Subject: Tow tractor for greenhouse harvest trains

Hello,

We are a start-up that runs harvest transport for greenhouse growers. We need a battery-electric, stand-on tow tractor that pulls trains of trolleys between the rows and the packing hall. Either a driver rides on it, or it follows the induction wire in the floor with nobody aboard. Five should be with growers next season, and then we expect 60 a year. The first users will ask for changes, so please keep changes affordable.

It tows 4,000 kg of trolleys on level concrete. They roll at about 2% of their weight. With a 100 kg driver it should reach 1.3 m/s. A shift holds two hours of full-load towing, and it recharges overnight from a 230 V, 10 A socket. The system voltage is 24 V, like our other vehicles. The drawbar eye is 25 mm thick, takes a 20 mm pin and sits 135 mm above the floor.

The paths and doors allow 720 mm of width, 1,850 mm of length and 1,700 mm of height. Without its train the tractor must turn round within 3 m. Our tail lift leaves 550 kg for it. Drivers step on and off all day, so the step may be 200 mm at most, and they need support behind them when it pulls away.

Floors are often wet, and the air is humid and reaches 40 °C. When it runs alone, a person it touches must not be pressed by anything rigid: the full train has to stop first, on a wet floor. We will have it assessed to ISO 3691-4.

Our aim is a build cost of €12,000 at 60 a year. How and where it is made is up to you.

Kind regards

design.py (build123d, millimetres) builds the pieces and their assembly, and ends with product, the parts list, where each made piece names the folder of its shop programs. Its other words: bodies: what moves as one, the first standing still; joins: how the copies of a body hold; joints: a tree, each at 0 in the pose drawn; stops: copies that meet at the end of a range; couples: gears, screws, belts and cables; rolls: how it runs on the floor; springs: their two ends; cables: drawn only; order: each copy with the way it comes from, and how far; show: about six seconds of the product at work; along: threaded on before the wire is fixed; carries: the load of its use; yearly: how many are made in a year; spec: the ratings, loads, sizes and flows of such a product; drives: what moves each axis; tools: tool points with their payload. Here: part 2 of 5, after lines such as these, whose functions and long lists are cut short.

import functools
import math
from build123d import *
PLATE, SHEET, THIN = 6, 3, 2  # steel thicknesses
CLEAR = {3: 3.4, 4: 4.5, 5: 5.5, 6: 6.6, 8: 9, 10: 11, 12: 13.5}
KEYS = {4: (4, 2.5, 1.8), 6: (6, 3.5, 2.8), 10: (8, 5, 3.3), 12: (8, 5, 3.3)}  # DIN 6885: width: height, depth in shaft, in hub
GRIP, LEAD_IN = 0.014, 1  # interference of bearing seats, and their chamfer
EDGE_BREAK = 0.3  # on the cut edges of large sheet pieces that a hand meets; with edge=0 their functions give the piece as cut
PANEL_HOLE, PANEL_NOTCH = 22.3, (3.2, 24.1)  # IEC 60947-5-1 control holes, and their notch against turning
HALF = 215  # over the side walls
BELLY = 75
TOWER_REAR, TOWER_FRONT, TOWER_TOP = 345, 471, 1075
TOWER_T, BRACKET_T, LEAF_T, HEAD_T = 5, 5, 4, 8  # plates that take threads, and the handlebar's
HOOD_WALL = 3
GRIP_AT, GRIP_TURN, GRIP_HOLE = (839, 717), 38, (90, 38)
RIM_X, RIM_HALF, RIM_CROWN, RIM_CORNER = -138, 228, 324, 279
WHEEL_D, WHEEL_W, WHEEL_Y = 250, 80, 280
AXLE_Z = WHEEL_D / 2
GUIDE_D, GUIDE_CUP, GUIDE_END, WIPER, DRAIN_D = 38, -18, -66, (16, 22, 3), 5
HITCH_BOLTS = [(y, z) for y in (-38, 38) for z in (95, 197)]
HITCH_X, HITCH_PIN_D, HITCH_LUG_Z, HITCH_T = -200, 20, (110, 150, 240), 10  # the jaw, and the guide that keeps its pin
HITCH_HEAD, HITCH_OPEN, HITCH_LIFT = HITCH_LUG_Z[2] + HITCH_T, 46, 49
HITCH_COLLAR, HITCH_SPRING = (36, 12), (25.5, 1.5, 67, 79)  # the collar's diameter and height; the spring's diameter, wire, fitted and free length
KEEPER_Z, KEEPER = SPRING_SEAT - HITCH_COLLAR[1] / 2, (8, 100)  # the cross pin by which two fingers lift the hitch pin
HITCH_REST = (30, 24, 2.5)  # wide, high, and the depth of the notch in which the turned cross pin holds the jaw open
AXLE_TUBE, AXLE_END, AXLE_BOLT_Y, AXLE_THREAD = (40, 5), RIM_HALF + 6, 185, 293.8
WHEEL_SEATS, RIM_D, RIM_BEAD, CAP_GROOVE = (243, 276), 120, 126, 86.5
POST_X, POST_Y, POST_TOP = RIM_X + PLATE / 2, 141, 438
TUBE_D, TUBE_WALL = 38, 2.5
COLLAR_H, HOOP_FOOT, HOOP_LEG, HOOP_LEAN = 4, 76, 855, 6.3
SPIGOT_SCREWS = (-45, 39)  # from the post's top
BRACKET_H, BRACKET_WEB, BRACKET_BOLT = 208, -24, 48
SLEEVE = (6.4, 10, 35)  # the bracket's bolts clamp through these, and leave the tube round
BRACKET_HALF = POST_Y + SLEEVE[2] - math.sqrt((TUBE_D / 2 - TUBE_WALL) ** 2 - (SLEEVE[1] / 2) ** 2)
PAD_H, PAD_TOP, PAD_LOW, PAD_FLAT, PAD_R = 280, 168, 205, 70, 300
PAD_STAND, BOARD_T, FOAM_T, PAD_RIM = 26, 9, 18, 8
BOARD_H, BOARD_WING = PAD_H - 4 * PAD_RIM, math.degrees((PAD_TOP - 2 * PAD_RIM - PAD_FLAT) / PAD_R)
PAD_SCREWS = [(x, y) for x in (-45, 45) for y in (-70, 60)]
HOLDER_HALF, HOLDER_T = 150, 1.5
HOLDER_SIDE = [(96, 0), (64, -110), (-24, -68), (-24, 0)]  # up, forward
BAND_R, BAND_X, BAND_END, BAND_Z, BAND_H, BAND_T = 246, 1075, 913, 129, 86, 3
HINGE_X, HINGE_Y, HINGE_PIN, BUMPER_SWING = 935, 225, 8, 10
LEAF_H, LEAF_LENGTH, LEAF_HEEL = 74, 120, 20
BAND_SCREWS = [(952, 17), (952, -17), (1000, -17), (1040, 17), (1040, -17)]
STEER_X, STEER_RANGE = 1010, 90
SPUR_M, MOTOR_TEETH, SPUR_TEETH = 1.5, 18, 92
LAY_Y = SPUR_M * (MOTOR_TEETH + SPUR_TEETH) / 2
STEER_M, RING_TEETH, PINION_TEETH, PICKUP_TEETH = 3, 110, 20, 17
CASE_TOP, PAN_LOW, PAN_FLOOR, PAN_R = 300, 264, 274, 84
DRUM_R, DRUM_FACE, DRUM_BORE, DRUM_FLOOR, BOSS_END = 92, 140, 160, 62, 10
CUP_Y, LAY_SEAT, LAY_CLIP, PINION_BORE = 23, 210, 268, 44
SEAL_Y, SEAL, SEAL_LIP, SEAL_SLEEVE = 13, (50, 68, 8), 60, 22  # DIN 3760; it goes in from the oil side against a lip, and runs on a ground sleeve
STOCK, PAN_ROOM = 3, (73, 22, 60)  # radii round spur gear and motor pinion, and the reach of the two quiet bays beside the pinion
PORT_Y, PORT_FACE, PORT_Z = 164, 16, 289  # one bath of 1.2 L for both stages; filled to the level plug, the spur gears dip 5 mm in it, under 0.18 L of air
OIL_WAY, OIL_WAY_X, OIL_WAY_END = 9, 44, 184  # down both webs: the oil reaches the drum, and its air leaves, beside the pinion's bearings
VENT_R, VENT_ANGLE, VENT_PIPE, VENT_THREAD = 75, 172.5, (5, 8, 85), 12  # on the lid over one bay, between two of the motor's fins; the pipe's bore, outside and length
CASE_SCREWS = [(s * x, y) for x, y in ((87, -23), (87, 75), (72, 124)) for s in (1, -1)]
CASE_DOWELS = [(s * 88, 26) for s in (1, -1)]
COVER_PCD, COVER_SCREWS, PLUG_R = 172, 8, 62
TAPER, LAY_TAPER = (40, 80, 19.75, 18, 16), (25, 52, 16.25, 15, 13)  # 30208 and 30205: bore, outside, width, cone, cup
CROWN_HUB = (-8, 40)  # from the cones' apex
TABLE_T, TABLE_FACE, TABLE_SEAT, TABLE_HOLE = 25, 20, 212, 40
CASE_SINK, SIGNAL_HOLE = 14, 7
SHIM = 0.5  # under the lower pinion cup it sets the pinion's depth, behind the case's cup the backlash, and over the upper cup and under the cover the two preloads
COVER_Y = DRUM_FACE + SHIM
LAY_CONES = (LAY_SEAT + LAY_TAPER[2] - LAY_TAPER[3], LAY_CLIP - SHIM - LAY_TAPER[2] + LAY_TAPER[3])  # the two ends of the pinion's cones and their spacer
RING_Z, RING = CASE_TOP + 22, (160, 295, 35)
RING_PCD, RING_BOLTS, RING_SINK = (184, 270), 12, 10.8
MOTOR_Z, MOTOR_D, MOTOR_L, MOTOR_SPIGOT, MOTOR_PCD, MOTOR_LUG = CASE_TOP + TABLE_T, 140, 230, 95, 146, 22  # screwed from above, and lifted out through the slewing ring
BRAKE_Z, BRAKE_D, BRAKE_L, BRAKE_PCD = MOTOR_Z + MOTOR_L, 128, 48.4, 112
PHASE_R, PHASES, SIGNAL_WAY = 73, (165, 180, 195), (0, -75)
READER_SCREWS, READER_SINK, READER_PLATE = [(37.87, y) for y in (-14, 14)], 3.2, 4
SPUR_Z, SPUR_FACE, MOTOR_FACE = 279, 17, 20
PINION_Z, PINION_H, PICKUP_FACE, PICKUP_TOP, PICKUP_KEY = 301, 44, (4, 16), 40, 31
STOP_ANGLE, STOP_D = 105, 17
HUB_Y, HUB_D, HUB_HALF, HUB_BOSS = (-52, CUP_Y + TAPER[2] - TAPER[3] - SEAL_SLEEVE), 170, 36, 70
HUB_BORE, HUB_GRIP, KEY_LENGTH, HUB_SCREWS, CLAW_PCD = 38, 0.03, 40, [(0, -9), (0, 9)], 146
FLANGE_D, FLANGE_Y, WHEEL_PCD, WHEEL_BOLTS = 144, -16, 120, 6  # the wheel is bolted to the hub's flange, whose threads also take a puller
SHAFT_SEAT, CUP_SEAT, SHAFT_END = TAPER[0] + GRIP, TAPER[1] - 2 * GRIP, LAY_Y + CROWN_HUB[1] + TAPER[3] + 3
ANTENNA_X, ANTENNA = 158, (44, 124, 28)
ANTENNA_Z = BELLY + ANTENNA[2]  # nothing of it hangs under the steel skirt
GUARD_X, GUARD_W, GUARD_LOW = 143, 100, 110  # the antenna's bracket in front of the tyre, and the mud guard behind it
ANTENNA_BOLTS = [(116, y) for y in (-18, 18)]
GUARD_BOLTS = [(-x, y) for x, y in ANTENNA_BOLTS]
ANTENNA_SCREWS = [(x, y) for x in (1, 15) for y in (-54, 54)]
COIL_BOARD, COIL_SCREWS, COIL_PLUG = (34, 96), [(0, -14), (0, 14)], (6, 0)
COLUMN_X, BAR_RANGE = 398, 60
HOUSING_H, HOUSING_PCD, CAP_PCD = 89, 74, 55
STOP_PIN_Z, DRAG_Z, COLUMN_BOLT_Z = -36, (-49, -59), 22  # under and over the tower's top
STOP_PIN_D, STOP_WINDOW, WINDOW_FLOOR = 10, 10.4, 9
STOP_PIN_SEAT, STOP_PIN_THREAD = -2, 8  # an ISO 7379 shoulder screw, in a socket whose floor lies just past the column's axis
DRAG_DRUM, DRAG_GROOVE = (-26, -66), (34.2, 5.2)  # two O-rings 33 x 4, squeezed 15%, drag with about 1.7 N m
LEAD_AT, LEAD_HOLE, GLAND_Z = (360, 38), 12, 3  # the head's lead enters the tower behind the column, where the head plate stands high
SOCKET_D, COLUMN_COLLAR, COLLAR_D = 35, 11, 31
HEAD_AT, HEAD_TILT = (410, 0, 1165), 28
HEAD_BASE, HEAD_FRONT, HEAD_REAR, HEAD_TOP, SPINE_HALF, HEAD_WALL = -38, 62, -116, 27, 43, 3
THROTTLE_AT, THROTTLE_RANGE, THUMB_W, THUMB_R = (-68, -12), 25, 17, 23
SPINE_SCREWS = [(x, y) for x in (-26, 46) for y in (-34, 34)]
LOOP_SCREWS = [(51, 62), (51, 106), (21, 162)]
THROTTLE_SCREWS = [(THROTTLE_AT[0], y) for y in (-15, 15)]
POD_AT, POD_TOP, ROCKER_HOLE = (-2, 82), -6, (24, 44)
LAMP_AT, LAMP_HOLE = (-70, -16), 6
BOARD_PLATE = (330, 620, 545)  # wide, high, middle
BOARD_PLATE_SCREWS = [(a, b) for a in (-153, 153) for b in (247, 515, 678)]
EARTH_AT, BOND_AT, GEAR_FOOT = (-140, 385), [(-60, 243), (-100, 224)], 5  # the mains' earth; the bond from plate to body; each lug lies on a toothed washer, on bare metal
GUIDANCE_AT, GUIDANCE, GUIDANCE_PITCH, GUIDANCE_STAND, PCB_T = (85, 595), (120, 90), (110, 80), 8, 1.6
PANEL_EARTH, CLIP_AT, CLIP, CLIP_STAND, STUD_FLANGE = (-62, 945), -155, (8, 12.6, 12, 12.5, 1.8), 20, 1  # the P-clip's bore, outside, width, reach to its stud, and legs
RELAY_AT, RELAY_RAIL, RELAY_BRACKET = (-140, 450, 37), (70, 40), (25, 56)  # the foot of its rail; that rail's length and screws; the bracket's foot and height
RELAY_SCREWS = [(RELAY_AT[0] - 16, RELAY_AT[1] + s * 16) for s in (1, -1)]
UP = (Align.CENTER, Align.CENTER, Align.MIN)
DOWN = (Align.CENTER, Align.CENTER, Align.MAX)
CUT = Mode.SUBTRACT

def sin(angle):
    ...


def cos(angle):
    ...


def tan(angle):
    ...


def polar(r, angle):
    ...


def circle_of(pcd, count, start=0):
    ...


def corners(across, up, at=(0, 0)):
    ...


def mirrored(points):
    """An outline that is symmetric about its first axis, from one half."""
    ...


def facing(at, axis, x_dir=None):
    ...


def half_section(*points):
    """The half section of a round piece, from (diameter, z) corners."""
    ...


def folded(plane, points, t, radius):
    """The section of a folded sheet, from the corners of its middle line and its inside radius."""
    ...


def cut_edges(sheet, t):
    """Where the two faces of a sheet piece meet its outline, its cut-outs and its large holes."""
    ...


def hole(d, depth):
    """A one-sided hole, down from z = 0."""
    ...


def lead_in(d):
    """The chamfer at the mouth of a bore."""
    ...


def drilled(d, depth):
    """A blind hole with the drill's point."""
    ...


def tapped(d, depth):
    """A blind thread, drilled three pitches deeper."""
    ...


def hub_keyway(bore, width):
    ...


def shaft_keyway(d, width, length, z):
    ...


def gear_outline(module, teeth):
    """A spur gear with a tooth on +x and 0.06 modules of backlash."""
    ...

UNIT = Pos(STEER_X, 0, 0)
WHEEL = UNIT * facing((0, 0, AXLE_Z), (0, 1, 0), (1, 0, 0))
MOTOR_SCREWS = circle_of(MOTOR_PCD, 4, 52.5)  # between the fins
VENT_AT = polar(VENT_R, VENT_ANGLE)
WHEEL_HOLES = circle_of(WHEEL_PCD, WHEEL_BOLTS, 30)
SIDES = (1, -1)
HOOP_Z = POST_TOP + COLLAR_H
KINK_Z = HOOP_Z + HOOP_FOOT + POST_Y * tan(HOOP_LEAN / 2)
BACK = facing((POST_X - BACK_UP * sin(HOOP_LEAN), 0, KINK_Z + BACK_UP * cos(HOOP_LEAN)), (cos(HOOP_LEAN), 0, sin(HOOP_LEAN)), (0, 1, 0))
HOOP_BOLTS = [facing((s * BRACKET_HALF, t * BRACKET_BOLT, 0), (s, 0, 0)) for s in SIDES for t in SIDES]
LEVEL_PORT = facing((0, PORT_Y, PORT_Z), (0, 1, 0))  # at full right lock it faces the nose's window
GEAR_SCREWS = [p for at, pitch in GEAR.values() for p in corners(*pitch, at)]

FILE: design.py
def make_hitch_plate():
    with BuildPart() as plate:
        with BuildSketch():
            with Locations((0, HITCH_HEAD + 8)):
                RectangleRounded(116, HITCH_HEAD + 6 - BELLY, 10, align=(Align.CENTER, Align.MAX))
            with Locations(*HITCH_BOLTS):
                Circle(CLEAR[12] / 2, mode=CUT)
        extrude(amount=HITCH_T)
    return plate.part


def make_hitch_lug():
    with BuildPart() as lug:
        with BuildSketch():
            with BuildLine():
                side = Polyline((0, -28), (RIM_X - HITCH_T - HITCH_X, -40), (RIM_X - HITCH_T - HITCH_X, 40), (0, 28))
                ThreePointArc(side @ 1, (-28, 0), side @ 0)
            make_face()
            Circle(HITCH_PIN_D / 2 + 0.5, mode=CUT)
        extrude(amount=HITCH_T)
    return lug.part


def make_hitch_rest():
    (wide, high, deep), floor = HITCH_REST, KEEPER_Z + HITCH_OPEN - KEEPER[0] / 2
    with BuildPart() as rest:
        with BuildSketch():
            with Locations((0, floor + deep)):
                Rectangle(wide, high, align=(Align.CENTER, Align.MAX))
            with Locations((0, floor)):
                Circle(KEEPER[0] / 2 + 1, align=(Align.CENTER, Align.MIN), mode=CUT)
        extrude(amount=HITCH_T)
    return rest.part


def make_hitch_pin():
    with BuildPart() as pin:
        tip = HITCH_LUG_Z[1] - HITCH_OPEN - HITCH_HEAD
        revolve(half_section((0, tip), (14, tip), (HITCH_PIN_D, tip + 6), (HITCH_PIN_D, 0), (30, 0), (30, 4.5), (27, 6), (0, 6)), Axis.Z)
        with Locations(facing((0, 0, KEEPER_Z - HITCH_HEAD), (0, 1, 0))):
            Hole(KEEPER[0] / 2, HITCH_PIN_D)
    return pin.part


def make_hitch_collar():
    (d, high), top, bore = HITCH_COLLAR, HITCH_SPRING[2] - HITCH_LIFT, HITCH_PIN_D + 0.2
    with BuildPart() as collar:  # the spring's cup, which keeps fingers from its closing coils, and the pin's upper stop
        revolve(half_section((bore, -high), (d, -high), (d, top - 1), (d - 2, top), (27, top), (27, 0), (bore, 0)), Axis.Z)
        with Locations(facing((0, 0, -high / 2), (0, 1, 0))):
            Hole(KEEPER[0] / 2, d)
    return collar.part


# ======== Rear wheels, along their axles from the middle of the tractor
def make_stub_axle():
    inner, end = WHEEL_SEATS[0], WHEEL_SEATS[1] + 14
    with BuildPart() as axle:  # seats for two 6205 bearings
        revolve(half_section((0, 160), (27.7, 160), (29.7, 161), (29.7, AXLE_END), (40, AXLE_END), (40, inner - 5), (32, inner - 5), (32, inner), (25, inner), (25, end - 1), (24, end), (20, end),
                             (20, 318.5), (17, 320), (0, 320)), Axis.Z)
        with Locations(facing((0, 0, AXLE_BOLT_Y), (1, 0, 0))):
            Hole(8.5 / 2, 20)
    return axle.part


def make_rear_hub():
    seat, (inner, outer) = 52 - 2 * GRIP, WHEEL_SEATS  # N7 for the 6205 bearings, whose outer rings turn under load in aluminium
    bead = [(RIM_D, WHEEL_Y - 8), (RIM_BEAD, WHEEL_Y - 4), (RIM_BEAD, WHEEL_Y + 4), (RIM_D, WHEEL_Y + 8)]  # keeps the tyre on
    with BuildPart() as hub:
        revolve(half_section((53, inner - 2), (RIM_D - 3, inner - 2), (RIM_D, inner + 1), *bead, (RIM_D, 319), (RIM_D - 2, 320), (92, 320), (90, 318.5), (90, 308), (80, 308), (80, outer + 17), (53, outer + 17),
                             (seat, outer + 16.5), (seat, outer), (46, outer), (46, inner + 15), (seat, inner + 15), (seat, inner - 1.5)), Axis.Z)
    return hub.part


def make_wheel_spacer():
    with BuildPart() as spacer:
        revolve(half_section((25.2, 0), (32, 0), (32, 18), (25.2, 18)), Axis.Z)
    return spacer.part


def make_hub_cap():
    groove = [(89.7, 311.6), (CAP_GROOVE, 311.6), (CAP_GROOVE, 314.4), (89.7, 314.4)]
    pry = [(60, 318), (60, 320), (66, 320)]  # a blade goes under this lip
    with BuildPart() as cap:
        revolve(half_section((82, 308), (88.7, 308), (89.7, 309), *groove, (89.7, 318), *pry, (66, 321), (64, 322), (39, 322), (36, 324), (0, 324), (0, 321), (32, 321), (36, 315), (82, 315)), Axis.Z)
    return cap.part


def make_tyre(bore, blocks=0, bead=0):
    with BuildPart() as tyre:
        w, groove = WHEEL_W / 2, [(bore, 8), (bore + bead, 4), (bore + bead, -4), (bore, -8)] * bool(bead)
        revolve(half_section((bore, 4 - w), (bore + 30, -w), (WHEEL_D, -w), (WHEEL_D, w), (bore + 30, w), (bore, w - 4), *groove), Axis.Z)
        fillet(tyre.edges().filter_by(GeomType.CIRCLE).group_by(SortBy.RADIUS)[-1], 14)
        if blocks:
            with PolarLocations(WHEEL_D / 2, blocks):
                with Locations((0, 0, w), (0, 0, -w)):
                    Box(20, 7, 44, mode=CUT)
    return tyre.part


# ======== Backrest
def make_hoop():
    kink = KINK_Z - HOOP_Z
    lean = Vector(-sin(HOOP_LEAN), 0, cos(HOOP_LEAN))
    crown = Vector(0, 0, kink) + lean * HOOP_LEG
    with BuildSketch() as tube:
        Circle(TUBE_D / 2)
        Circle(TUBE_D / 2 - TUBE_WALL, mode=CUT)
    section = lambda at, along: facing(at, along, Vector(0, 1, 0).cross(Vector(along)) * Vector(along).Z) * tube.sketch
    with BuildPart() as hoop:
        for s in SIDES:
            extrude(section((0, s * POST_Y, 0), (0, 0, 1)), HOOP_FOOT)
            revolve(section((0, s * POST_Y, HOOP_FOOT), (0, 0, 1)), Axis((-POST_Y, 0, HOOP_FOOT), (0, -1, 0)), HOOP_LEAN)
            extrude(section(crown + (0, s * POST_Y, 0), -lean), HOOP_LEG - kink + HOOP_FOOT)
        revolve(section(crown + (0, POST_Y, 0), lean), Axis(crown, (cos(HOOP_LEAN), 0, sin(HOOP_LEAN))), 180)
        with Locations(*[facing((-TUBE_D / 2, s * POST_Y, SPIGOT_SCREWS[1] - COLLAR_H), (-1, 0, 0)) for s in SIDES]):
            Hole(CLEAR[8] / 2, 8)
        with Locations(*[Pos(-POST_X, 0, -HOOP_Z) * BACK * place for place in HOOP_BOLTS]):
            Hole(CLEAR[6] / 2, TUBE_D + 2)
            Hole(SLEEVE[1] / 2 + 0.1, TUBE_D / 2)
    return hoop.part


def make_spigot():
    d = TUBE_D - 2 * TUBE_WALL - 0.4
    with BuildPart() as spigot:
        revolve(half_section((0, -80), (d - 3, -80), (d, -77), (d, 0), (TUBE_D, 0), (TUBE_D, COLLAR_H), (d, COLLAR_H), (d, 67), (d - 3, 70), (0, 70)), Axis.Z)
        with Locations(*[facing((0, 0, z), (-1, 0, 0)) for z in SPIGOT_SCREWS]):
            Hole(8 / 2, d)
    return spigot.part


def make_back_bracket(edge=EDGE_BREAK):
    side, web = BRACKET_HALF + SHEET / 2, BRACKET_WEB - SHEET / 2
    with BuildPart() as bracket:
        extrude(folded(Plane.XZ, [(-side, TUBE_D / 2), (-side, web), (side, web), (side, TUBE_D / 2)], SHEET, SHEET), BRACKET_H / 2, both=True)
        fillet(bracket.edges().filter_by(Axis.X).group_by(Axis.Z)[-1], 6)
        with Locations(*[facing((0, s * BRACKET_BOLT, 0), (1, 0, 0)) for s in SIDES], *PAD_SCREWS):
            Hole(CLEAR[6] / 2, 2 * POST_Y)
        if edge:
            chamfer(cut_edges(bracket, SHEET), edge)
    return bracket.part


def pad_section(low, high):
    """The pad's curve between two heights over the board's back: flat in the middle, rising at the wings."""
    with BuildSketch(Plane.XZ) as section:
        with BuildLine():
            for z in (low, high):
                Line((-PAD_FLAT, z), (PAD_FLAT, z))
                for s in SIDES:
                    CenterArc((s * PAD_FLAT, PAD_R), PAD_R - z, -90, s * 45)
            for s in SIDES:
                Line(*[(s * (PAD_FLAT + (PAD_R - z) * sin(45)), PAD_R - (PAD_R - z) * cos(45)) for z in (low, high)])
        make_face()
    return section.sketch


def pad_outline(inset, z=0):
    with BuildSketch(Plane.XY.offset(z)) as outline:
        Polygon((-PAD_LOW, -PAD_H / 2), (PAD_LOW, -PAD_H / 2), (PAD_TOP, PAD_H / 2), (-PAD_TOP, PAD_H / 2), align=None)
        if inset:
            offset(amount=-inset, kind=Kind.INTERSECTION)
        fillet(outline.vertices(), 12 - inset / 2)
    return outline.sketch


def make_pad_board():
    with BuildPart() as board:  # veneers, glued up to this curve in a press
        extrude(pad_section(0, BOARD_T), BOARD_H / 2, both=True)
        for s in SIDES:
            split(bisect_by=Plane((s * PAD_FLAT, 0, PAD_R), z_dir=(s * cos(BOARD_WING), 0, sin(BOARD_WING))), keep=Keep.BOTTOM)
        with Locations(*PAD_SCREWS):
            Hole(8 / 2)
    return board.part


def pad_pocket():
    """The board's room in the foam."""
    with BuildPart() as pocket:
        extrude(pad_section(-5, BOARD_T), PAD_H, both=True)
        with BuildSketch(Plane.XY.offset(-5)):
            RectangleRounded(2 * (PAD_TOP - PAD_RIM) - 10, BOARD_H + 6, 4)
        extrude(amount=40, taper=2, mode=Mode.INTERSECT)
    return pocket.part


def pad_form():
    with BuildPart() as form:
        extrude(pad_section(0, BOARD_T + FOAM_T), PAD_H, both=True)
        extrude(pad_outline(0), 80, taper=2, mode=Mode.INTERSECT)
        fillet(form.faces().filter_by(lambda f: f.normal_at().Z > 0.8).edges().filter_by(lambda e: abs(e.center().X) > PAD_FLAT + 1 or abs(e.center().Y) > 1), 6)
    return form.part


def make_back_pad():
    with BuildPart() as pad:
        add(pad_form())
        add(pad_pocket(), mode=CUT)
    return pad.part


def make_holder(edge=EDGE_BREAK):
    side = HOLDER_HALF - HOLDER_T / 2
    with BuildPart() as holder:
        extrude(folded(Plane.XZ, [(-side, -120), (-side, -HOLDER_T / 2), (side, -HOLDER_T / 2), (side, -120)], HOLDER_T, THIN), 110, both=True)
        with BuildSketch(Plane.YZ):
            top, lip, heel, foot = HOLDER_SIDE
            Polygon(top, (top[0], -8), lip, heel, foot, align=None)
        extrude(amount=HOLDER_HALF, both=True, mode=Mode.INTERSECT)
        with Locations(*[p for p in PAD_SCREWS if p[1] > 0]):
            Hole(CLEAR[6] / 2)
        if edge:
            chamfer(cut_edges(holder, HOLDER_T), edge)
    return holder.part


def make_holder_floor(edge=EDGE_BREAK):
    top, lip, heel, foot = HOLDER_SIDE
    line = [(foot[0] + HOLDER_T, -HOLDER_T - THIN), (heel[0] + HOLDER_T, heel[1] + HOLDER_T), (lip[0] - 10, lip[1] + 7)]
    with BuildPart() as floor:
        extrude(folded(Plane.YZ, line, HOLDER_T, THIN), HOLDER_HALF - HOLDER_T, both=True)
        if edge:
            chamfer(cut_edges(floor, HOLDER_T), edge)
    return floor.part


# ======== Bumper
def make_bumper_band():
    with BuildPart() as band:
        with BuildSketch():
            with BuildLine():
                r = BAND_R - BAND_T / 2
                CenterArc((0, 0), r, -90, 180)
                for s in SIDES:
                    Line((0, s * r), (BAND_END - BAND_X, s * r))
            trace(line_width=BAND_T)
        extrude(amount=BAND_H / 2, both=True)
        with Locations(*[facing((x - BAND_X, 0, z), (0, 1, 0)) for x, z in BAND_SCREWS]):
            Hole(CLEAR[4] / 2)
    return band.part


def make_bumper_leaf():
    web = BAND_R - BAND_T - LEAF_T / 2 - HINGE_Y
    edge = (HALF - HINGE_Y + LEAF_HEEL * sin(BUMPER_SWING)) / cos(BUMPER_SWING)  # the heel meets the wall at full swing
    z = (LEAF_H - LEAF_T) / 2
    with BuildPart() as leaf:
        extrude(folded(Plane.YZ.offset(-LEAF_HEEL), [(edge, z), (web, z), (web, -z), (edge, -z)], LEAF_T, LEAF_T), LEAF_HEEL + LEAF_LENGTH, dir=(1, 0, 0))
        Hole(HINGE_PIN / 2 + 0.1)
        with Locations(*[facing((x - HINGE_X, web, h), (0, 1, 0)) for x, h in sorted({(x, s * h) for x, h in BAND_SCREWS for s in SIDES})]):
            Hole(4 / 2, LEAF_T)
    return leaf.part


# ======== Drive unit
def pan_outline():
    with BuildSketch() as outline:
        with BuildLine():
            for at, r in (((0, LAY_Y), PAN_R), ((0, 0), 44), *[(p, 13) for p in CASE_SCREWS]):
                CenterArc(at, r, 0, 360)
        make_hull()
    return outline.sketch


def pan_room():
    with BuildSketch() as room:
        with Locations((0, LAY_Y)):
            Circle(PAN_ROOM[0])
        SlotCenterToCenter(2 * PAN_ROOM[2], 2 * PAN_ROOM[1])
    return room.sketch


def case_casting(stock):
    """The gear case as cast, parted at x = 0, with that much stock on its two machined faces."""
    axle = Location(Plane((0, 0, AXLE_Z), (1, 0, 0), (0, 1, 0)))
    with BuildPart() as drum:
        revolve(half_section((0, BOSS_END - 1), (100, BOSS_END + 1), (100, 47), (2 * DRUM_R, 52), (2 * DRUM_R, DRUM_FACE + stock - 0.5), (150, DRUM_FACE + stock + 0.5), (0, DRUM_FACE + stock + 0.5)), Axis.Z)
        fillet(drum.edges().filter_by(GeomType.CIRCLE).filter_by(lambda e: e.center().Z < 60), 4)
    with BuildPart() as casting:
        with BuildSketch(Plane.YZ):
            with Locations((60, PAN_LOW - 1)):
                Rectangle(230, CASE_TOP - PAN_LOW + 3 + stock, align=(Align.CENTER, Align.MIN))
        extrude(amount=105, both=True, taper=1)
        extrude(pan_outline(), 2 * CASE_TOP, dir=(0, 0, 1), mode=Mode.INTERSECT)
        add(axle * drum.part)
        with BuildSketch(Plane.XY.offset(AXLE_Z)) as neck:  # round the pinion, with a web to either side
            with Locations((0, LAY_Y)):
                Circle(36)
                Polygon(*mirrored([(-72, 8), (0, 10), (72, 8)]), align=None)
            fillet(neck.vertices().filter_by(lambda v: abs(v.X) > 20), 6)
        extrude(amount=PAN_LOW + 10 - AXLE_Z)
        fillet(casting.edges(Select.NEW).filter_by(lambda e: e.center().Z > PAN_LOW - 5), 4)
    return casting.part


def make_gear_case():
    with BuildPart() as case:
        add(case_casting(STOCK))
        split(bisect_by=Plane.XY.offset(CASE_TOP), keep=Keep.BOTTOM)
        with Locations(UNIT.inverse() * WHEEL):
            with Locations((0, 0, DRUM_FACE)):
                Cylinder(DRUM_R + 2, 5, align=UP, mode=CUT)
                add(hole(DRUM_BORE, DRUM_FACE - DRUM_FLOOR) + lead_in(DRUM_BORE), mode=CUT)
                add(hole(TAPER[1], DRUM_FACE - CUP_Y + SHIM) + Pos(0, 0, DRUM_FLOOR - DRUM_FACE) * lead_in(TAPER[1]), mode=CUT)  # H7, like the pinion's seat: the cups slide out by hand for shimming
                add(hole(SEAL[1], DRUM_FACE - SEAL_Y) + Pos(0, 0, CUP_Y - SHIM - DRUM_FACE) * lead_in(SEAL[1]), mode=CUT)
                add(hole(SEAL_LIP, DRUM_FACE), mode=CUT)
                with Locations(*circle_of(COVER_PCD, COVER_SCREWS, 22.5)):
                    add(tapped(6, 14), mode=CUT)
        extrude(Pos(0, 0, PAN_FLOOR) * pan_room(), CASE_TOP - PAN_FLOOR, mode=CUT)
        with Locations((0, LAY_Y, CASE_TOP)):
            add(hole(LAY_TAPER[1], CASE_TOP - LAY_SEAT + SHIM) + Pos(0, 0, PAN_FLOOR - CASE_TOP) * lead_in(LAY_TAPER[1]), mode=CUT)
            add(hole(PINION_BORE, CASE_TOP - AXLE_Z - 50), mode=CUT)
            with Locations(*corners(2 * OIL_WAY_X, 0)):
                add(hole(OIL_WAY, CASE_TOP - OIL_WAY_END), mode=CUT)
        with Locations((0, LAY_Y, LAY_CLIP)):
            Cylinder(55 / 2, 2.15, align=UP, mode=CUT)  # DIN 472 groove
        with Locations(*[(*p, CASE_TOP) for p in CASE_SCREWS]):
            add(tapped(8, 18), mode=CUT)
        with Locations(*[(*p, CASE_TOP) for p in CASE_DOWELS]):
            add(drilled(7.8, 15), mode=CUT)
            add(hole(8, 12), mode=CUT)
        with Locations(LEVEL_PORT):  # M10 x 1 with a spot face
            Cylinder(PORT_FACE / 2, 5, align=UP, mode=CUT)
            add(hole(10, 14), mode=CUT)
    return case.part


def make_case_cover():
    seat = LAY_Y + CROWN_HUB[1] + TAPER[2] - COVER_Y
    d = DRUM_BORE - 0.1
    with BuildPart() as cover:  # its cup stays pressed in; a worn one drops out of the warmed cover
        revolve(half_section((0, 14), (96, 14), (104, 10), (2 * DRUM_R - 2, 10), (2 * DRUM_R, 9), (2 * DRUM_R, 0), (d, 0), (d, -4), (156, -4), (156, -7.4), (d, -7.4), (d, -12.5), (d - 2, -14),
                             (TAPER[1] + 1, -14), (CUP_SEAT, -13.5), (CUP_SEAT, seat), (70, seat), (70, 6), (0, 6)), Axis.Z)
        with Locations(*circle_of(COVER_PCD, COVER_SCREWS, 22.5)):
            Hole(CLEAR[6] / 2)
        with Locations(polar(PLUG_R, 90)):
            Hole(10 / 2)  # M10 x 1 drain plug
    return cover.part


def make_cover_shim():
    with BuildPart() as shim:  # cut in steps of 0.05, and chosen at assembly
        with BuildSketch():
            Circle(DRUM_R)
            Circle(DRUM_BORE / 2 + 0.5, mode=CUT)
            with Locations(*circle_of(COVER_PCD, COVER_SCREWS, 22.5)):
                Circle(CLEAR[6] / 2, mode=CUT)
        extrude(amount=SHIM)
    return shim.part


def make_vent_pipe():
    bore, outside, long = VENT_PIPE
    with BuildPart() as pipe:  # M8 x 1 below; what splashes into it runs back
        with BuildSketch():
            Circle(outside / 2)
            Circle(bore / 2, mode=CUT)
        extrude(amount=long)
        with Locations((0, 0, long)):
            add(hole(6, 8), mode=CUT)  # M6, for the breather
    return pipe.part


def make_wheel_shaft():
    cone, crown, hub, (end, step) = CUP_Y + TAPER[2], LAY_Y + CROWN_HUB[0], HUB_BORE + HUB_GRIP, (y + 1 for y in HUB_Y)
    with BuildPart() as shaft:  # the hub's screws draw hub, sleeve and cone against the collar
        revolve(half_section((0, end), (hub - 2, end), (hub, end + 2), (hub, step), (SHAFT_SEAT, step + 2), (SHAFT_SEAT, cone), (48, cone), (48, crown),
                             (SHAFT_SEAT, crown), (SHAFT_SEAT, SHAFT_END - 1), (38, SHAFT_END), (0, SHAFT_END)), Axis.Z)
        add(shaft_keyway(HUB_BORE, 10, KEY_LENGTH, sum(HUB_Y) / 2), mode=CUT)
        add(shaft_keyway(40, 12, KEY_LENGTH, LAY_Y + sum(CROWN_HUB) / 2), mode=CUT)
        with Locations(*[facing((*p, end), (0, 0, -1)) for p in HUB_SCREWS]):
            add(tapped(8, 18), mode=CUT)
    return shaft.part


def make_drive_hub():
    (outer, inner), pilot = HUB_Y, HUB_BOSS - 0.1
    with BuildPart() as hub:
        revolve(half_section((HUB_BORE + 1, outer), (pilot - 2, outer), (pilot, outer + 1), (pilot, FLANGE_Y), (FLANGE_D - 2, FLANGE_Y), (FLANGE_D, FLANGE_Y + 1), (FLANGE_D, inner - 1), (FLANGE_D - 2, inner),
                             (HUB_BORE + 3, inner), (HUB_BORE, inner - 1.5), (HUB_BORE, outer + 0.5)), Axis.Z)
        extrude(hub_keyway(HUB_BORE, 10), 60, both=True, mode=CUT)
        with Locations(*WHEEL_HOLES):
            Hole(10 / 2)
    return hub.part


def make_wheel_centre():
    w, rim = HUB_HALF, FLANGE_D + 6
    with BuildPart() as centre:  # with the nose on a jack it comes off sideways, and takes its tyre to the press
        revolve(half_section((HUB_BOSS + 1, -w), (HUB_D - 3, -w), (HUB_D, 2 - w), (HUB_D, w), (HUB_D + 7, w), (HUB_D + 8, w + 0.5), (HUB_D + 8, w + 2.5), (HUB_D + 7, w + 3),
                             (rim + 2, w + 3), (rim, w + 2), (rim, FLANGE_Y), (HUB_BOSS + 2, FLANGE_Y), (HUB_BOSS, FLANGE_Y - 1), (HUB_BOSS, 0.5 - w)), Axis.Z)
        with Locations(*WHEEL_HOLES):
            Hole(CLEAR[10] / 2)
        with Locations(*[facing((*p, -w), (0, 0, -1)) for p in circle_of(CLAW_PCD, 3)]):
            add(tapped(6, 14), mode=CUT)  # three washers keep the tyre's band against the shoulder
    return centre.part


def make_flat_washer(d, screw, t, places=((0, 0),)):
    with BuildPart() as washer:
        with BuildSketch():
            Circle(d / 2)
            with Locations(*places):
                Circle(CLEAR[screw] / 2, mode=CUT)
        extrude(amount=t)
    return washer.part


def make_hub_washer():
    return make_flat_washer(50, 8, PLATE, HUB_SCREWS)


def make_end_washer():
    return make_flat_washer(32, 6, SHEET)


def make_spur_gear():
    with BuildPart() as gear:
        extrude(gear_outline(SPUR_M, SPUR_TEETH), SPUR_FACE, dir=(0, 0, 1))
        Cylinder(32 / 2, SPUR_Z - LAY_CONES[1], align=DOWN)
        Hole(20.02 / 2)
        extrude(hub_keyway(20, 6), 20, both=True, mode=CUT)
    return gear.part


def make_motor_pinion():
    with BuildPart() as pinion:
        extrude(gear_outline(SPUR_M, MOTOR_TEETH), MOTOR_FACE, dir=(0, 0, 1))
        Hole(12.02 / 2)
        extrude(hub_keyway(12, 4), MOTOR_FACE, mode=CUT)
    return pinion.part


def make_cone_spacer():
    long = LAY_CONES[1] - LAY_CONES[0] - 2 * LAY_TAPER[3]
    with BuildPart() as spacer:
        revolve(half_section((25.2, 0), (34, 0), (34, long), (25.2, long)), Axis.Z)
    return spacer.part


def make_turntable():
    seat = RING_Z - CASE_TOP
    with BuildPart() as table:  # the gear case's lid: both its faces, and the screws that open into the oil room, take sealant
        Cylinder(156, TABLE_FACE, align=UP)
        Cylinder(TABLE_SEAT / 2, seat, align=UP)
        Cylinder(RING[0] / 2 - 0.03, TABLE_T, align=UP)
        Hole(TABLE_HOLE / 2)
        with Locations((0, 0, TABLE_T)):
            add(hole(MOTOR_SPIGOT + 0.05, 4), mode=CUT)
            with Locations(*CASE_SCREWS):
                CounterBoreHole(CLEAR[8] / 2, 14 / 2, CASE_SINK)
        for places, d in ((circle_of(RING_PCD[0], RING_BOLTS), 10), (ANTENNA_BOLTS + GUARD_BOLTS, 8), (MOTOR_SCREWS, 6), (CASE_DOWELS, 8.02), ([SIGNAL_WAY], SIGNAL_HOLE), ([VENT_AT], VENT_PIPE[1])):
            with Locations(*places):
                Hole(d / 2)
        extrude(Face(gear_outline(STEER_M, RING_TEETH).outer_wire(), [Wire.make_circle(153)]), TABLE_FACE, dir=(0, 0, 1))
    return table.part


def make_steering_pinion():
    with BuildPart() as pinion:
        extrude(gear_outline(STEER_M, PINION_TEETH), TABLE_FACE, dir=(0, 0, 1))
        Cylinder(36 / 2, PINION_H, align=UP)
        Hole(20.02 / 2)
        extrude(hub_keyway(20, 6), PINION_H, mode=CUT)
    return pinion.part


def make_encoder_pinion():
    with BuildPart() as pinion:
        extrude(Pos(0, 0, PICKUP_FACE[0]) * gear_outline(STEER_M, PICKUP_TEETH), PICKUP_FACE[1] - PICKUP_FACE[0], dir=(0, 0, 1))
        with Locations((0, 0, PICKUP_FACE[0])):
            Cylinder(30 / 2, PICKUP_TOP - PICKUP_FACE[0], align=UP)
        Hole(12.02 / 2)
        extrude(hub_keyway(12, 4), PICKUP_TOP, mode=CUT)
    return pinion.part


def make_stop_post():
    with BuildPart() as post:
        revolve(half_section((10.5, 0), (STOP_D - 1, 0), (STOP_D, 0.5), (STOP_D, 35), (10.5, 35)), Axis.Z)
    return post.part


def make_steering_stop():
    x, y = polar(RING_PCD[1] / 2, 180 / RING_BOLTS)
    finger = RING_PCD[0] / 2 * sin(STOP_ANGLE - STEER_RANGE - 3) - STOP_D / 2
    with BuildPart() as stop:
        with BuildSketch() as outline:
            Polygon(*mirrored([(82, finger), (x - 15, finger), (x - 15, y + 14), (x + 15, y + 14)]), align=None)
            fillet(outline.vertices(), 4)
            with Locations((x, y), (x, -y)):
                Circle(CLEAR[10] / 2, mode=CUT)
        extrude(amount=PLATE)
    return stop.part


def make_encoder_plate():
    with BuildPart() as plate:
        with BuildSketch():
            Circle(BRAKE_D / 2 + 2)
            Circle(23, mode=CUT)
            with Locations(*circle_of(BRAKE_PCD, 3, 90)):
                Circle(CLEAR[6] / 2, mode=CUT)
            with Locations(*READER_SCREWS):
                Circle(3 / 2, mode=CUT)
        extrude(amount=READER_PLATE)
    return plate.part


def make_antenna_bracket():
    web, top, foot = GUARD_X, CASE_TOP - BRACKET_T / 2, ANTENNA_Z + BRACKET_T / 2
    with BuildPart() as bracket:
        extrude(folded(Plane.XZ, [(ANTENNA_BOLTS[0][0] - 12, top), (web, top), (web, foot), (ANTENNA_X + ANTENNA[0] / 2, foot)], BRACKET_T, BRACKET_T + 1), 45, both=True)
        with BuildSketch(Plane.XY.offset(ANTENNA_Z)):  # the foot is the housing's lid
            with Locations((ANTENNA_X + 8, 0)):
                RectangleRounded(ANTENNA[0] - 16, ANTENNA[1], 8)
        extrude(amount=BRACKET_T)
        with Locations(*[(*p, CASE_TOP) for p in ANTENNA_BOLTS]):
            Hole(CLEAR[8] / 2, BRACKET_T)
        with Locations((ANTENNA_X, 0, foot)):
            with Locations(*ANTENNA_SCREWS):
                Hole(CLEAR[3] / 2, BRACKET_T)
            with Locations(COIL_PLUG):
                Hole(LEAD_HOLE / 2, BRACKET_T)
    return bracket.part


def make_mud_guard():
    top = CASE_TOP - SHEET / 2
    with BuildPart() as guard:  # takes what the tyre throws at the steering gears
        extrude(folded(Plane.XZ, [(GUARD_BOLTS[0][0] + 12, top), (-GUARD_X, top), (-GUARD_X, GUARD_LOW)], SHEET, SHEET), GUARD_W / 2, both=True)
        fillet(guard.edges().filter_by(Axis.X).group_by(Axis.Z)[0], 10)
        with Locations(*[(*p, CASE_TOP) for p in GUARD_BOLTS]):
            Hole(CLEAR[8] / 2, SHEET)
    return guard.part

def make_antenna_housing():
    with BuildPart() as housing:  # the board is potted in it; the resin is not drawn
        with BuildSketch():
            RectangleRounded(*ANTENNA[:2], 8)
        extrude(amount=-ANTENNA[2])
        with BuildSketch():
            RectangleRounded(COIL_BOARD[0] + 4, COIL_BOARD[1] + 3, 2)
        extrude(amount=3 - ANTENNA[2], mode=CUT)
        with Locations(*[(*p, -ANTENNA[2]) for p in COIL_SCREWS]):
            Cylinder(4, 10, align=UP)
        with Locations(*[(*p, 10 - ANTENNA[2]) for p in COIL_SCREWS]):
            add(hole(2.3, 8.5), mode=CUT)
        with Locations(*ANTENNA_SCREWS):
            add(hole(2.3, 10), mode=CUT)
    return housing.part


def make_board(size, holes):
    with BuildPart() as board:
        with BuildSketch():
            Rectangle(*size)
            with Locations(*holes):
                Circle(3.2 / 2, mode=CUT)
        extrude(amount=PCB_T)
    return board.part


def make_antenna_board():
    return make_board(COIL_BOARD, COIL_SCREWS)


def make_guidance_board():
    return make_board(GUIDANCE, corners(*GUIDANCE_PITCH))


def make_electrical_plate():
    with BuildPart() as plate:
        with BuildSketch():
            with Locations((0, BOARD_PLATE[2])):
                RectangleRounded(*BOARD_PLATE[:2], 8)
            for places, d in ((BOARD_PLATE_SCREWS, CLEAR[5]), (GEAR_SCREWS + RELAY_SCREWS + [EARTH_AT, BOND_AT[0]], 5), (corners(*GUIDANCE_PITCH, GUIDANCE_AT), 3)):
                with Locations(*places):
                    Circle(d / 2, mode=CUT)
        extrude(amount=-PLATE)
    return plate.part


def make_relay_bracket():
    (a, b, depth), (foot, high), (rail, pitch) = RELAY_AT, RELAY_BRACKET, RELAY_RAIL
    web = a - SHEET / 2
    with BuildPart() as bracket:
        extrude(folded(Plane.XZ.offset(-b), [(a - foot, SHEET / 2), (web, SHEET / 2), (web, depth + rail / 2)], SHEET, SHEET), high / 2, both=True)
        fillet(bracket.edges().filter_by(Axis.X).group_by(Axis.Z)[-1], 5)
        with Locations(*[(*p, SHEET) for p in RELAY_SCREWS], *[facing((a, b, depth + s * pitch / 2), (1, 0, 0)) for s in SIDES]):
            Hole(CLEAR[5] / 2, SHEET)
    return bracket.part


# ======== Handlebar
COLUMN_BORE = 41
WINDOW_END = BAR_RANGE - math.degrees((STOP_WINDOW - STOP_PIN_D) / COLUMN_BORE)  # the stop pin lies in the window's round ends
SOCKET_TOP = HEAD_AT[2] + (HEAD_BASE - HEAD_T) / cos(HEAD_TILT) + (HEAD_AT[0] - COLUMN_X) * tan(HEAD_TILT) - TOWER_TOP + TOWER_T


def make_column_housing():
    seat = 47 - GRIP
    with BuildPart() as housing:  # seats for two 6005 bearings; the drag rings rub in the bore between them
        revolve(half_section((48, 0), (88, 0), (88, -8), (64, -8), (64, -HOUSING_H), (48, -HOUSING_H), (seat, 0.5 - HOUSING_H), (seat, -68), (COLUMN_BORE + 2, -68), (COLUMN_BORE, -65), (COLUMN_BORE, -12), (seat, -12), (seat, -0.5)), Axis.Z)
        with Locations(*circle_of(HOUSING_PCD, 4, 45)):
            Hole(5 / 2, 8)
        with Locations(*[facing((*p, -HOUSING_H), (0, 0, -1)) for p in circle_of(CAP_PCD, 3)]):
            add(tapped(4, 10), mode=CUT)
        for s in SIDES:
            with BuildSketch(Plane.YZ.rotated((0, 0, s * WINDOW_END)).offset(WINDOW_FLOOR)):
                with Locations((-s * 18, STOP_PIN_Z)):
                    SlotCenterToCenter(36, STOP_WINDOW)
            extrude(amount=30, mode=CUT)
    return housing.part


def make_column():
    with BuildPart() as column:
        revolve(half_section((0, 36), (23, 36), (24.95, 35), (24.95, COLUMN_COLLAR), (COLLAR_D, COLUMN_COLLAR), (COLLAR_D, 0), (25, 0), (25, -80), (23.9, -80), (23.9, -81.3), (25, -81.3), (25, -84), (23, -85), (0, -85)), Axis.Z)
        with Locations(facing((STOP_PIN_SEAT, 0, STOP_PIN_Z), (1, 0, 0))):
            Hole(STOP_PIN_THREAD / 2, 20)
            Cylinder(STOP_PIN_D / 2, 20, align=UP, mode=CUT)
        with Locations(facing((0, 0, COLUMN_BOLT_Z), (0, 1, 0))):
            Hole(6.1 / 2, 20)
        with Locations(facing((0, 0, -85), (0, 0, -1))):
            add(drilled(6.1, 3), mode=CUT)  # the sensor's magnet
    return column.part


def make_drag_drum():
    (top, low), (root, wide), d = DRAG_DRUM, DRAG_GROOVE, COLUMN_BORE - 0.4
    grooves = [corner for z in DRAG_Z for corner in ((d, z + wide / 2), (root, z + wide / 2), (root, z - wide / 2), (d, z - wide / 2))]
    with BuildPart() as drum:  # the stop pin turns it with the column
        revolve(half_section((25.1, top), (d - 2, top), (d, top - 1), *grooves, (d, low), (25.1, low)), Axis.Z)
        with Locations(facing((0, 0, STOP_PIN_Z), (1, 0, 0))):
            Hole(STOP_PIN_D / 2, d)
    return drum.part


def make_sensor_cap():
    with BuildPart() as cap:
        with BuildSketch():
            Circle(34)
            Circle(7.2, mode=CUT)
            with Locations(*circle_of(CAP_PCD, 3)):
                Circle(CLEAR[4] / 2, mode=CUT)
            with Locations(*corners(0, 30)):
                Circle(3 / 2, mode=CUT)
        extrude(amount=-SHEET)
    return cap.part


def make_head_socket():
    with BuildPart() as socket:
        with Locations((0, 0, COLUMN_COLLAR)):
            Cylinder(SOCKET_D / 2, 70, align=UP)
        split(bisect_by=Plane((0, 0, SOCKET_TOP), z_dir=(sin(HEAD_TILT), 0, cos(HEAD_TILT))), keep=Keep.BOTTOM)
        Hole(25 / 2)
        with Locations(facing((0, 0, COLUMN_BOLT_Z), (0, 1, 0))):
            Hole(6.1 / 2, 20)
    return socket.part


def make_head_plate(edge=EDGE_BREAK):
    with BuildPart() as plate:
        with BuildSketch() as outline:
            Polygon(*mirrored([(-100, SPINE_HALF), (20, SPINE_HALF), (39, 128), (12, 155), (12, 184), (HEAD_FRONT, 140)]), align=None)
            fillet(outline.vertices().filter_by(lambda v: 125 < abs(v.Y) < 150), 40)
            fillet(outline.vertices().filter_by(lambda v: v.X < 21), 5)
            with Locations(*SPINE_SCREWS, *THROTTLE_SCREWS):
                Circle(CLEAR[4] / 2, mode=CUT)
            with Locations(*mirrored(LOOP_SCREWS)):
                Circle(CLEAR[5] / 2, mode=CUT)
        extrude(amount=-HEAD_T)
        if edge:
            chamfer(cut_edges(plate, HEAD_T), edge)
    return plate.part


def spine_form(inset):
    with BuildPart() as form:
        with BuildSketch(Plane.XZ) as side:
            Polygon((HEAD_FRONT, HEAD_BASE - 20), (HEAD_FRONT, HEAD_TOP), (HEAD_REAR + 24, HEAD_TOP), (HEAD_REAR, HEAD_TOP - 7), (HEAD_REAR, HEAD_BASE + 14), (HEAD_REAR + 34, HEAD_BASE - 20), align=None)
            if inset:
                offset(amount=-inset, kind=Kind.INTERSECTION)
        extrude(amount=SPINE_HALF - inset, both=True)
        fillet(form.edges(), 5 - inset)
    return form.part


def make_head_shell():
    with BuildPart() as shell:
        add(spine_form(0))
        for inset, mode in ((0, Mode.ADD), (HEAD_WALL, CUT)):  # the button pods, open below
            with BuildSketch(Plane.XY.offset(POD_TOP - inset)):
                with Locations((POD_AT[0], 0)):
                    RectangleRounded(46 - 2 * inset, 2 * (POD_AT[1] + 36 - inset), 20 - inset)
            extrude(amount=-16, mode=mode)
        add(spine_form(HEAD_WALL), mode=CUT)
        split(bisect_by=Plane.XY.offset(HEAD_BASE))
        with Locations(*[(x, y + math.copysign(1, y), HEAD_BASE) for x, y in SPINE_SCREWS]):
            Box(12, 14, 14, align=UP)  # bosses
        with Locations(*[facing((*p, HEAD_BASE), (0, 0, -1)) for p in SPINE_SCREWS]):
            add(hole(5, 10), mode=CUT)  # M4 inserts
        with BuildSketch(Plane.XY.offset(POD_TOP)):
            with Locations(*mirrored([POD_AT])):
                Rectangle(*ROCKER_HOLE)
        extrude(amount=-HEAD_WALL, mode=CUT)
        with BuildSketch(Plane.XZ):  # the throttle shaft passes here
            with Locations((THROTTLE_AT[0], THROTTLE_AT[1] - 20)):
                SlotCenterToCenter(40, 9, rotation=90)
        extrude(amount=SPINE_HALF, both=True, mode=CUT)
        with Locations(facing((HEAD_FRONT, 0, GLAND_Z), (1, 0, 0))):
            Hole(12.5 / 2, 5)
        with Locations((*LAMP_AT, HEAD_TOP)):
            Hole(LAMP_HOLE / 2, 5)
    return shell.part


def make_left_loop():
    x, z = THROTTLE_AT
    with BuildPart() as loop:
        with BuildSketch(Plane.XY.offset(HEAD_BASE)) as plan:
            root = SPINE_HALF + 0.3
            Polygon((HEAD_FRONT, root), (HEAD_FRONT, 142), (0, 196), (x - 13, 190), (x - 13, 162), (x + 16, 162), (-12, 174), (40, 130), (40, root), align=None)
            fillet(plan.vertices().filter_by(lambda v: 125 < v.Y < 150), 45)
            fillet(plan.vertices().filter_by(lambda v: v.Y > 170 and abs(v.X) < 15), 30)
            fillet(plan.vertices().filter_by(lambda v: v.Y > 185 and v.X < x), 12)
        extrude(amount=HEAD_TOP - HEAD_BASE)
        with BuildSketch(Plane.XZ):
            Polygon((HEAD_FRONT + 20, HEAD_BASE), (HEAD_FRONT + 20, HEAD_TOP - 4), (x - 30, z + 13), (x - 30, z - 13), (10, HEAD_BASE), align=None)
        extrude(amount=250, both=True, mode=Mode.INTERSECT)
        fillet(loop.faces().filter_by(lambda f: f.normal_at().Z > 0.9).edges().filter_by(lambda e: e.center().Y > root + 1 and abs(e.center().Y - 162) > 0.5 and e.center().X > x - 12), 5)
        with Locations(facing((x, SPINE_HALF + THUMB_W + 3, z), (0, 1, 0))):
            Cylinder(12, 108, align=UP)
        with Locations(*[facing((*p, HEAD_BASE), (0, 0, -1)) for p in LOOP_SCREWS]):
            add(hole(6, 13), mode=CUT)  # M5 inserts
    return loop.part


def make_right_loop():
    return mirror(make_left_loop(), Plane.XZ)


def make_thumb_lever():
    with BuildPart() as lever:
        with BuildSketch(Plane.XZ) as side:
            Circle(THUMB_R)
            Polygon((14, 14), (-6, 30), (-4, 50), (-12, 52), (-20, 28), (-24, 8), (-46, -2), (-44, -10), (-14, -14), align=None)
            fillet(side.vertices(), 3)
        extrude(amount=THUMB_W / 2, both=True)
        with Locations(Rot(90, 0, 0)):
            Hole(8.2 / 2)
        with Locations(facing((0, 0, -THUMB_R), (0, 0, -1))):  # an M4 insert, whose set screw bears on the shaft's flat
            add(hole(5, 10) + hole(CLEAR[4], THUMB_R), mode=CUT)
    return lever.part


# ======== Standard parts
@functools.cache
def make_screw(standard, d, length):
    head = {"ISO4762": (1.5 * d + (d < 12) * 1, d), "ISO7380": (1.8 * d, 0.55 * d), "ISO7045": (5.6, 2.4), "TAPPING": (5.5, 2.4), "ISO4017": (1.5 * d + (d < 12) * 1, 0.63 * d),
            "ISO10642": (2.24 * d, 0), "ISO4026": (d, 0)}[standard]
    wide, high = head
    top = {"ISO4762": [(wide, 0), (wide, 0.9 * high), (0.89 * wide, high)], "ISO4017": [], "ISO4026": [], "ISO10642": [(d, (d - wide) / 2), (wide, 0)]}.get(standard, [(wide, 0), (wide, 0.3 * high), (0.8 * wide, 0.7 * high), (0.45 * wide, high)])
    with BuildPart() as screw:
        revolve(half_section((0, -length), (0.8 * d, -length), (d, 0.1 * d - length), *[(d, 0)] * (standard != "ISO10642"), *top, (0, high if top else 0)), Axis.Z)
        if standard == "ISO4017":
            with BuildSketch():
                RegularPolygon(wide / 2, 6, major_radius=False)
            extrude(amount=high)
        else:
            with BuildSketch(Plane.XY.offset(high)):
                RegularPolygon(d * (0.4 if standard == "ISO4762" else 0.28), 6, major_radius=False)
            extrude(amount=-0.4 * d, mode=CUT)
    return screw.part


def make_stop_pin():  # ISO 7379, 10 x 40, from its shoulder's end
    d, m = STOP_PIN_D, STOP_PIN_THREAD
    with BuildPart() as pin:
        revolve(half_section((0, -13), (m - 1.6, -13), (m, -12.2), (m, -2.8), (6.25, -2.8), (6.25, 0), (d - 0.6, 0), (d, 0.3), (d, 40), (16, 40), (16, 46.3), (14.6, 47), (0, 47)), Axis.Z)
        with BuildSketch(Plane.XY.offset(47)):
            RegularPolygon(5 / 2, 6, major_radius=False)
        extrude(amount=-4, mode=CUT)
    return pin.part


def make_weld_stud(length):  # ISO 13918 PT, M5
    return make_round((0, 0), (6.5, 0), (6.5, STUD_FLANGE), (4.5, STUD_FLANGE), (4.5, 2), (5, 2), (5, length - 0.5), (4, length), (0, length))


def make_p_clip():
    """About its stud, for a lead along x; band and lining are drawn as one."""
    bore, outside, wide, reach, legs = CLIP
    with BuildPart() as clip:
        with BuildSketch(Plane.YZ):
            with Locations((reach, 0)):
                Rectangle(reach + wide / 2, legs, align=(Align.MAX, Align.MIN))
            with Locations((reach, outside / 2)):
                Circle(outside / 2)
                Circle(bore / 2, mode=CUT)
        extrude(amount=wide / 2, both=True)
        Hole(5.3 / 2)
    return clip.part


def make_nut(d, flats, high, collar=0):
    with BuildPart() as nut:
        with BuildSketch():
            RegularPolygon(flats / 2, 6, major_radius=False)
        extrude(amount=high)
        if collar:
            Cylinder(0.45 * flats, high + collar, align=UP)
        Hole(d / 2)
    return nut.part


def make_ring(bore, outside, high):
    with BuildPart() as ring:
        Cylinder(outside / 2, high, align=UP)
        if bore:
            Hole(bore / 2)
    return ring.part


def make_round(*section):
    with BuildPart() as piece:
        revolve(half_section(*section), Axis.Z)
    return piece.part


def make_inner_ring(bore, outside, wide):
    return make_ring(bore, bore + 0.32 * (outside - bore), wide)


def make_outer_ring(bore, outside, wide):
    shield, rim = bore + 0.32 * (outside - bore) + 0.1, outside - 0.3 * (outside - bore)
    return make_round((shield, 0.3), (rim, 0.3), (rim, 0), (outside, 0), (outside, wide), (rim, wide), (rim, wide - 0.3), (shield, wide - 0.3))


def make_taper_cup():
    return make_round((64.8, 0), (TAPER[1] - 2, 0), (TAPER[1], 1), (TAPER[1], TAPER[4]), (72.7, TAPER[4]))


def make_taper_cone():
    low = TAPER[2] - TAPER[3]
    with BuildPart() as cone:
        revolve(half_section((60.7, 3), (61.8, 3), (68.1, 17.6), (67, 17.6)), Axis.Z)  # cage
        with PolarLocations(30, 17):
            with Locations(Pos(0, 0, 10.2) * Rot(0, 12, 0)):
                Cone(4.5, 4.9, 12.2)  # rollers
        revolve(half_section((TAPER[0], low), (50.7, low), (50.7, 4.1), (48.4, 4.1), (52.8, 16.3), (59.4, 16.3), (59.4, TAPER[2]), (TAPER[0] + 2, TAPER[2]), (TAPER[0], TAPER[2] - 1)), Axis.Z)
    return cone.part


def make_pinion_cup():
    bore, outside, wide, cone, cup = LAY_TAPER
    return make_round((41, 0), (outside - 2, 0), (outside, 1), (outside, cup), (47.4, cup))


def make_pinion_cone():
    bore, outside, wide, cone, cup = LAY_TAPER
    with BuildPart() as ring:
        revolve(half_section((37.7, 2.3), (38.5, 2.3), (43.6, 14.4), (42.8, 14.4)), Axis.Z)  # cage
        with PolarLocations(19.25, 16):
            with Locations(Pos(0, 0, 8.3) * Rot(0, 12, 0)):
                Cone(2.95, 3.3, 10.2)  # rollers
        revolve(half_section((bore, wide - cone), (32, wide - cone), (32, 3.2), (30.8, 3.2), (34.4, 13.4), (38.5, 13.4), (38.5, wide), (bore + 2, wide), (bore, wide - 1)), Axis.Z)
    return ring.part


def make_shaft_seal():
    bore, outside, wide = SEAL
    return make_round((bore, 0), (outside, 0), (outside, wide), (outside - 4, wide), (outside - 4, 2), (bore + 5, 2), (bore + 5, wide - 1), (bore, wide - 1))


def make_v_ring():
    """On the column's collar, its lip pressed on z = 0."""
    d, high = COLLAR_D - 0.6, COLUMN_COLLAR - TOWER_T
    return make_round((d, high), (d + 5, high), (d + 8, 2.6), (d + 3, 2.6), (d + 9, 0.4), (d + 8.4, -0.3), (d, 2.3))


def make_wiper():
    bore, outside, deep = WIPER
    return make_round((bore + 0.6, -deep), (outside + 0.1, -deep), (outside + 0.1, 0), (bore + 3, 0), (bore + 0.4, 1), (bore - 0.6, 1))


def make_circlip(bore, outside, t):
    with BuildPart() as clip:
        add(make_ring(bore, outside, t))
        Box(0.15 * bore, outside, 3 * t, align=(Align.CENTER, Align.MAX, Align.CENTER), mode=CUT)
    return clip.part


def make_shaft_circlip(groove, wide, lug, t):
    with BuildPart() as clip:
        with BuildSketch():
            with Locations((0, 0.2 * wide)):
                Circle(groove / 2 + 0.8 * wide)
            with Locations((0, -0.3 * groove)):
                Rectangle(3 * lug, groove, align=(Align.CENTER, Align.MAX))
            Circle(groove / 2 + lug, mode=Mode.INTERSECT)
            Circle(groove / 2, mode=CUT)
            Rectangle(lug, 2 * groove, align=(Align.CENTER, Align.MAX), mode=CUT)
            with Locations(*[(s * lug, -math.sqrt((groove + lug) ** 2 / 4 - lug**2)) for s in SIDES]):
                Circle(lug / 4, mode=CUT)  # for the pliers
        extrude(amount=t)
    return clip.part


def make_key(width, length):
    with BuildPart() as key:
        with BuildSketch():
            SlotOverall(length, width)
        extrude(amount=KEYS[width][0])
        chamfer(key.edges().filter_by(Axis.Z, reverse=True), 0.2)
    return key.part


def make_o_ring(bore, cord):
    with BuildPart() as ring:
        Torus((bore + cord) / 2, cord / 2)
    return ring.part


def make_grommet(d, bore, t):
    return make_round((bore, 2), (d + 2, 2), (d + 4, 0), (d, 0), (d, -t), (d + 2.4, -t), (d, -t - 2), (bore, -t - 2))


def make_gland():
    with BuildPart() as gland:
        add(make_nut(12, 15, 3.5))
        revolve(half_section((6.5, -8), (12, -8), (12, 5.5), (16.7, 5.5), (16.7, 16), (15.9, 17), (12, 22), (6.5, 22)), Axis.Z)
    return gland.part


def make_hood_knob():
    with BuildPart() as knob:
        revolve(half_section((0, -20), (6, -20), (6, 0), (16, 0), (14, 8), (25, 10), (25, 16), (20, 19), (0, 19)), Axis.Z)
        with PolarLocations(14, 7):
            Cylinder(3, 40, mode=CUT)
    return knob.part


def make_hood_grip():
    wide, high = GRIP_HOLE[0] - 0.6, GRIP_HOLE[1] - 0.6
    with BuildPart() as grip:
        with BuildSketch():
            RectangleRounded(wide + 12, high + 12, 3)
        extrude(amount=2)
        with BuildSketch():
            RectangleRounded(wide, high, 6)
        extrude(amount=-16)
        with BuildSketch(Plane.YZ):  # barbs
            Polygon(*[(s * y, -z) for s in SIDES for y, z in ((high / 2 + 1.05, HOOD_WALL + 0.1), (high / 2 - 0.5, 11))[::s]], align=None)
        extrude(amount=32, both=True)
        with BuildSketch(Plane.XY.offset(2)):
            RectangleRounded(wide - 3, high - 3, 4.5)
        extrude(amount=-16.5, mode=CUT)
    return grip.part


def make_rocker():
    wide, long = ROCKER_HOLE[0] - 0.4, ROCKER_HOLE[1] - 0.4
    with BuildPart() as rocker:
        with BuildSketch():
            SlotOverall(70, 42, rotation=90)
        extrude(amount=3)
        Box(wide, long, 16, align=DOWN)
        with BuildSketch(Plane.XZ):
            Polygon(*[(s * x, -z) for s in SIDES for x, z in ((wide / 2 + 0.7, HEAD_WALL + 0.1), (wide / 2 - 0.5, 10))[::s]], align=None)
        extrude(amount=6, both=True)
        with BuildSketch(Plane.YZ):
            Polygon((-20, 2), (20, 2), (20, 8), (0, 5), (-20, 8), align=None)
        extrude(amount=10, both=True)
    return rocker.part


def make_ready_lamp():
    neck, barb = LAMP_HOLE - 0.2, -HEAD_WALL - 0.1
    return make_round((0, -10), (neck - 0.8, -10), (neck + 1, barb), (neck, barb), (neck, 0), (8, 0), (8, 0.8), (5, 2), (0, 2.4))


def make_proximity_switch():
    return make_round((0, 0), (11, 0), (12, -0.5), (12, -40), (7, -40), (7, -44), (0, -44))


def make_operator(*front):
    """A 22 mm panel device, from its section in front of the panel; its lug lies in the hole's notch."""
    with BuildPart() as operator:
        add(make_round((0, -14), (22, -14), (22, 0), *front))
        with Locations((0, 10.5)):
            Box(PANEL_NOTCH[0] - 0.4, 2, 2, align=(Align.CENTER, Align.MIN, Align.MAX))
    return operator.part


def make_turn_switch(blade):
    with BuildPart() as switch:
        add(make_operator((29.5, 0), (29.5, 9), (26, 11), (0, 11)))
        with Locations((0, 0, 11)):
            Box(blade, 22, 18, align=UP)
    return switch.part
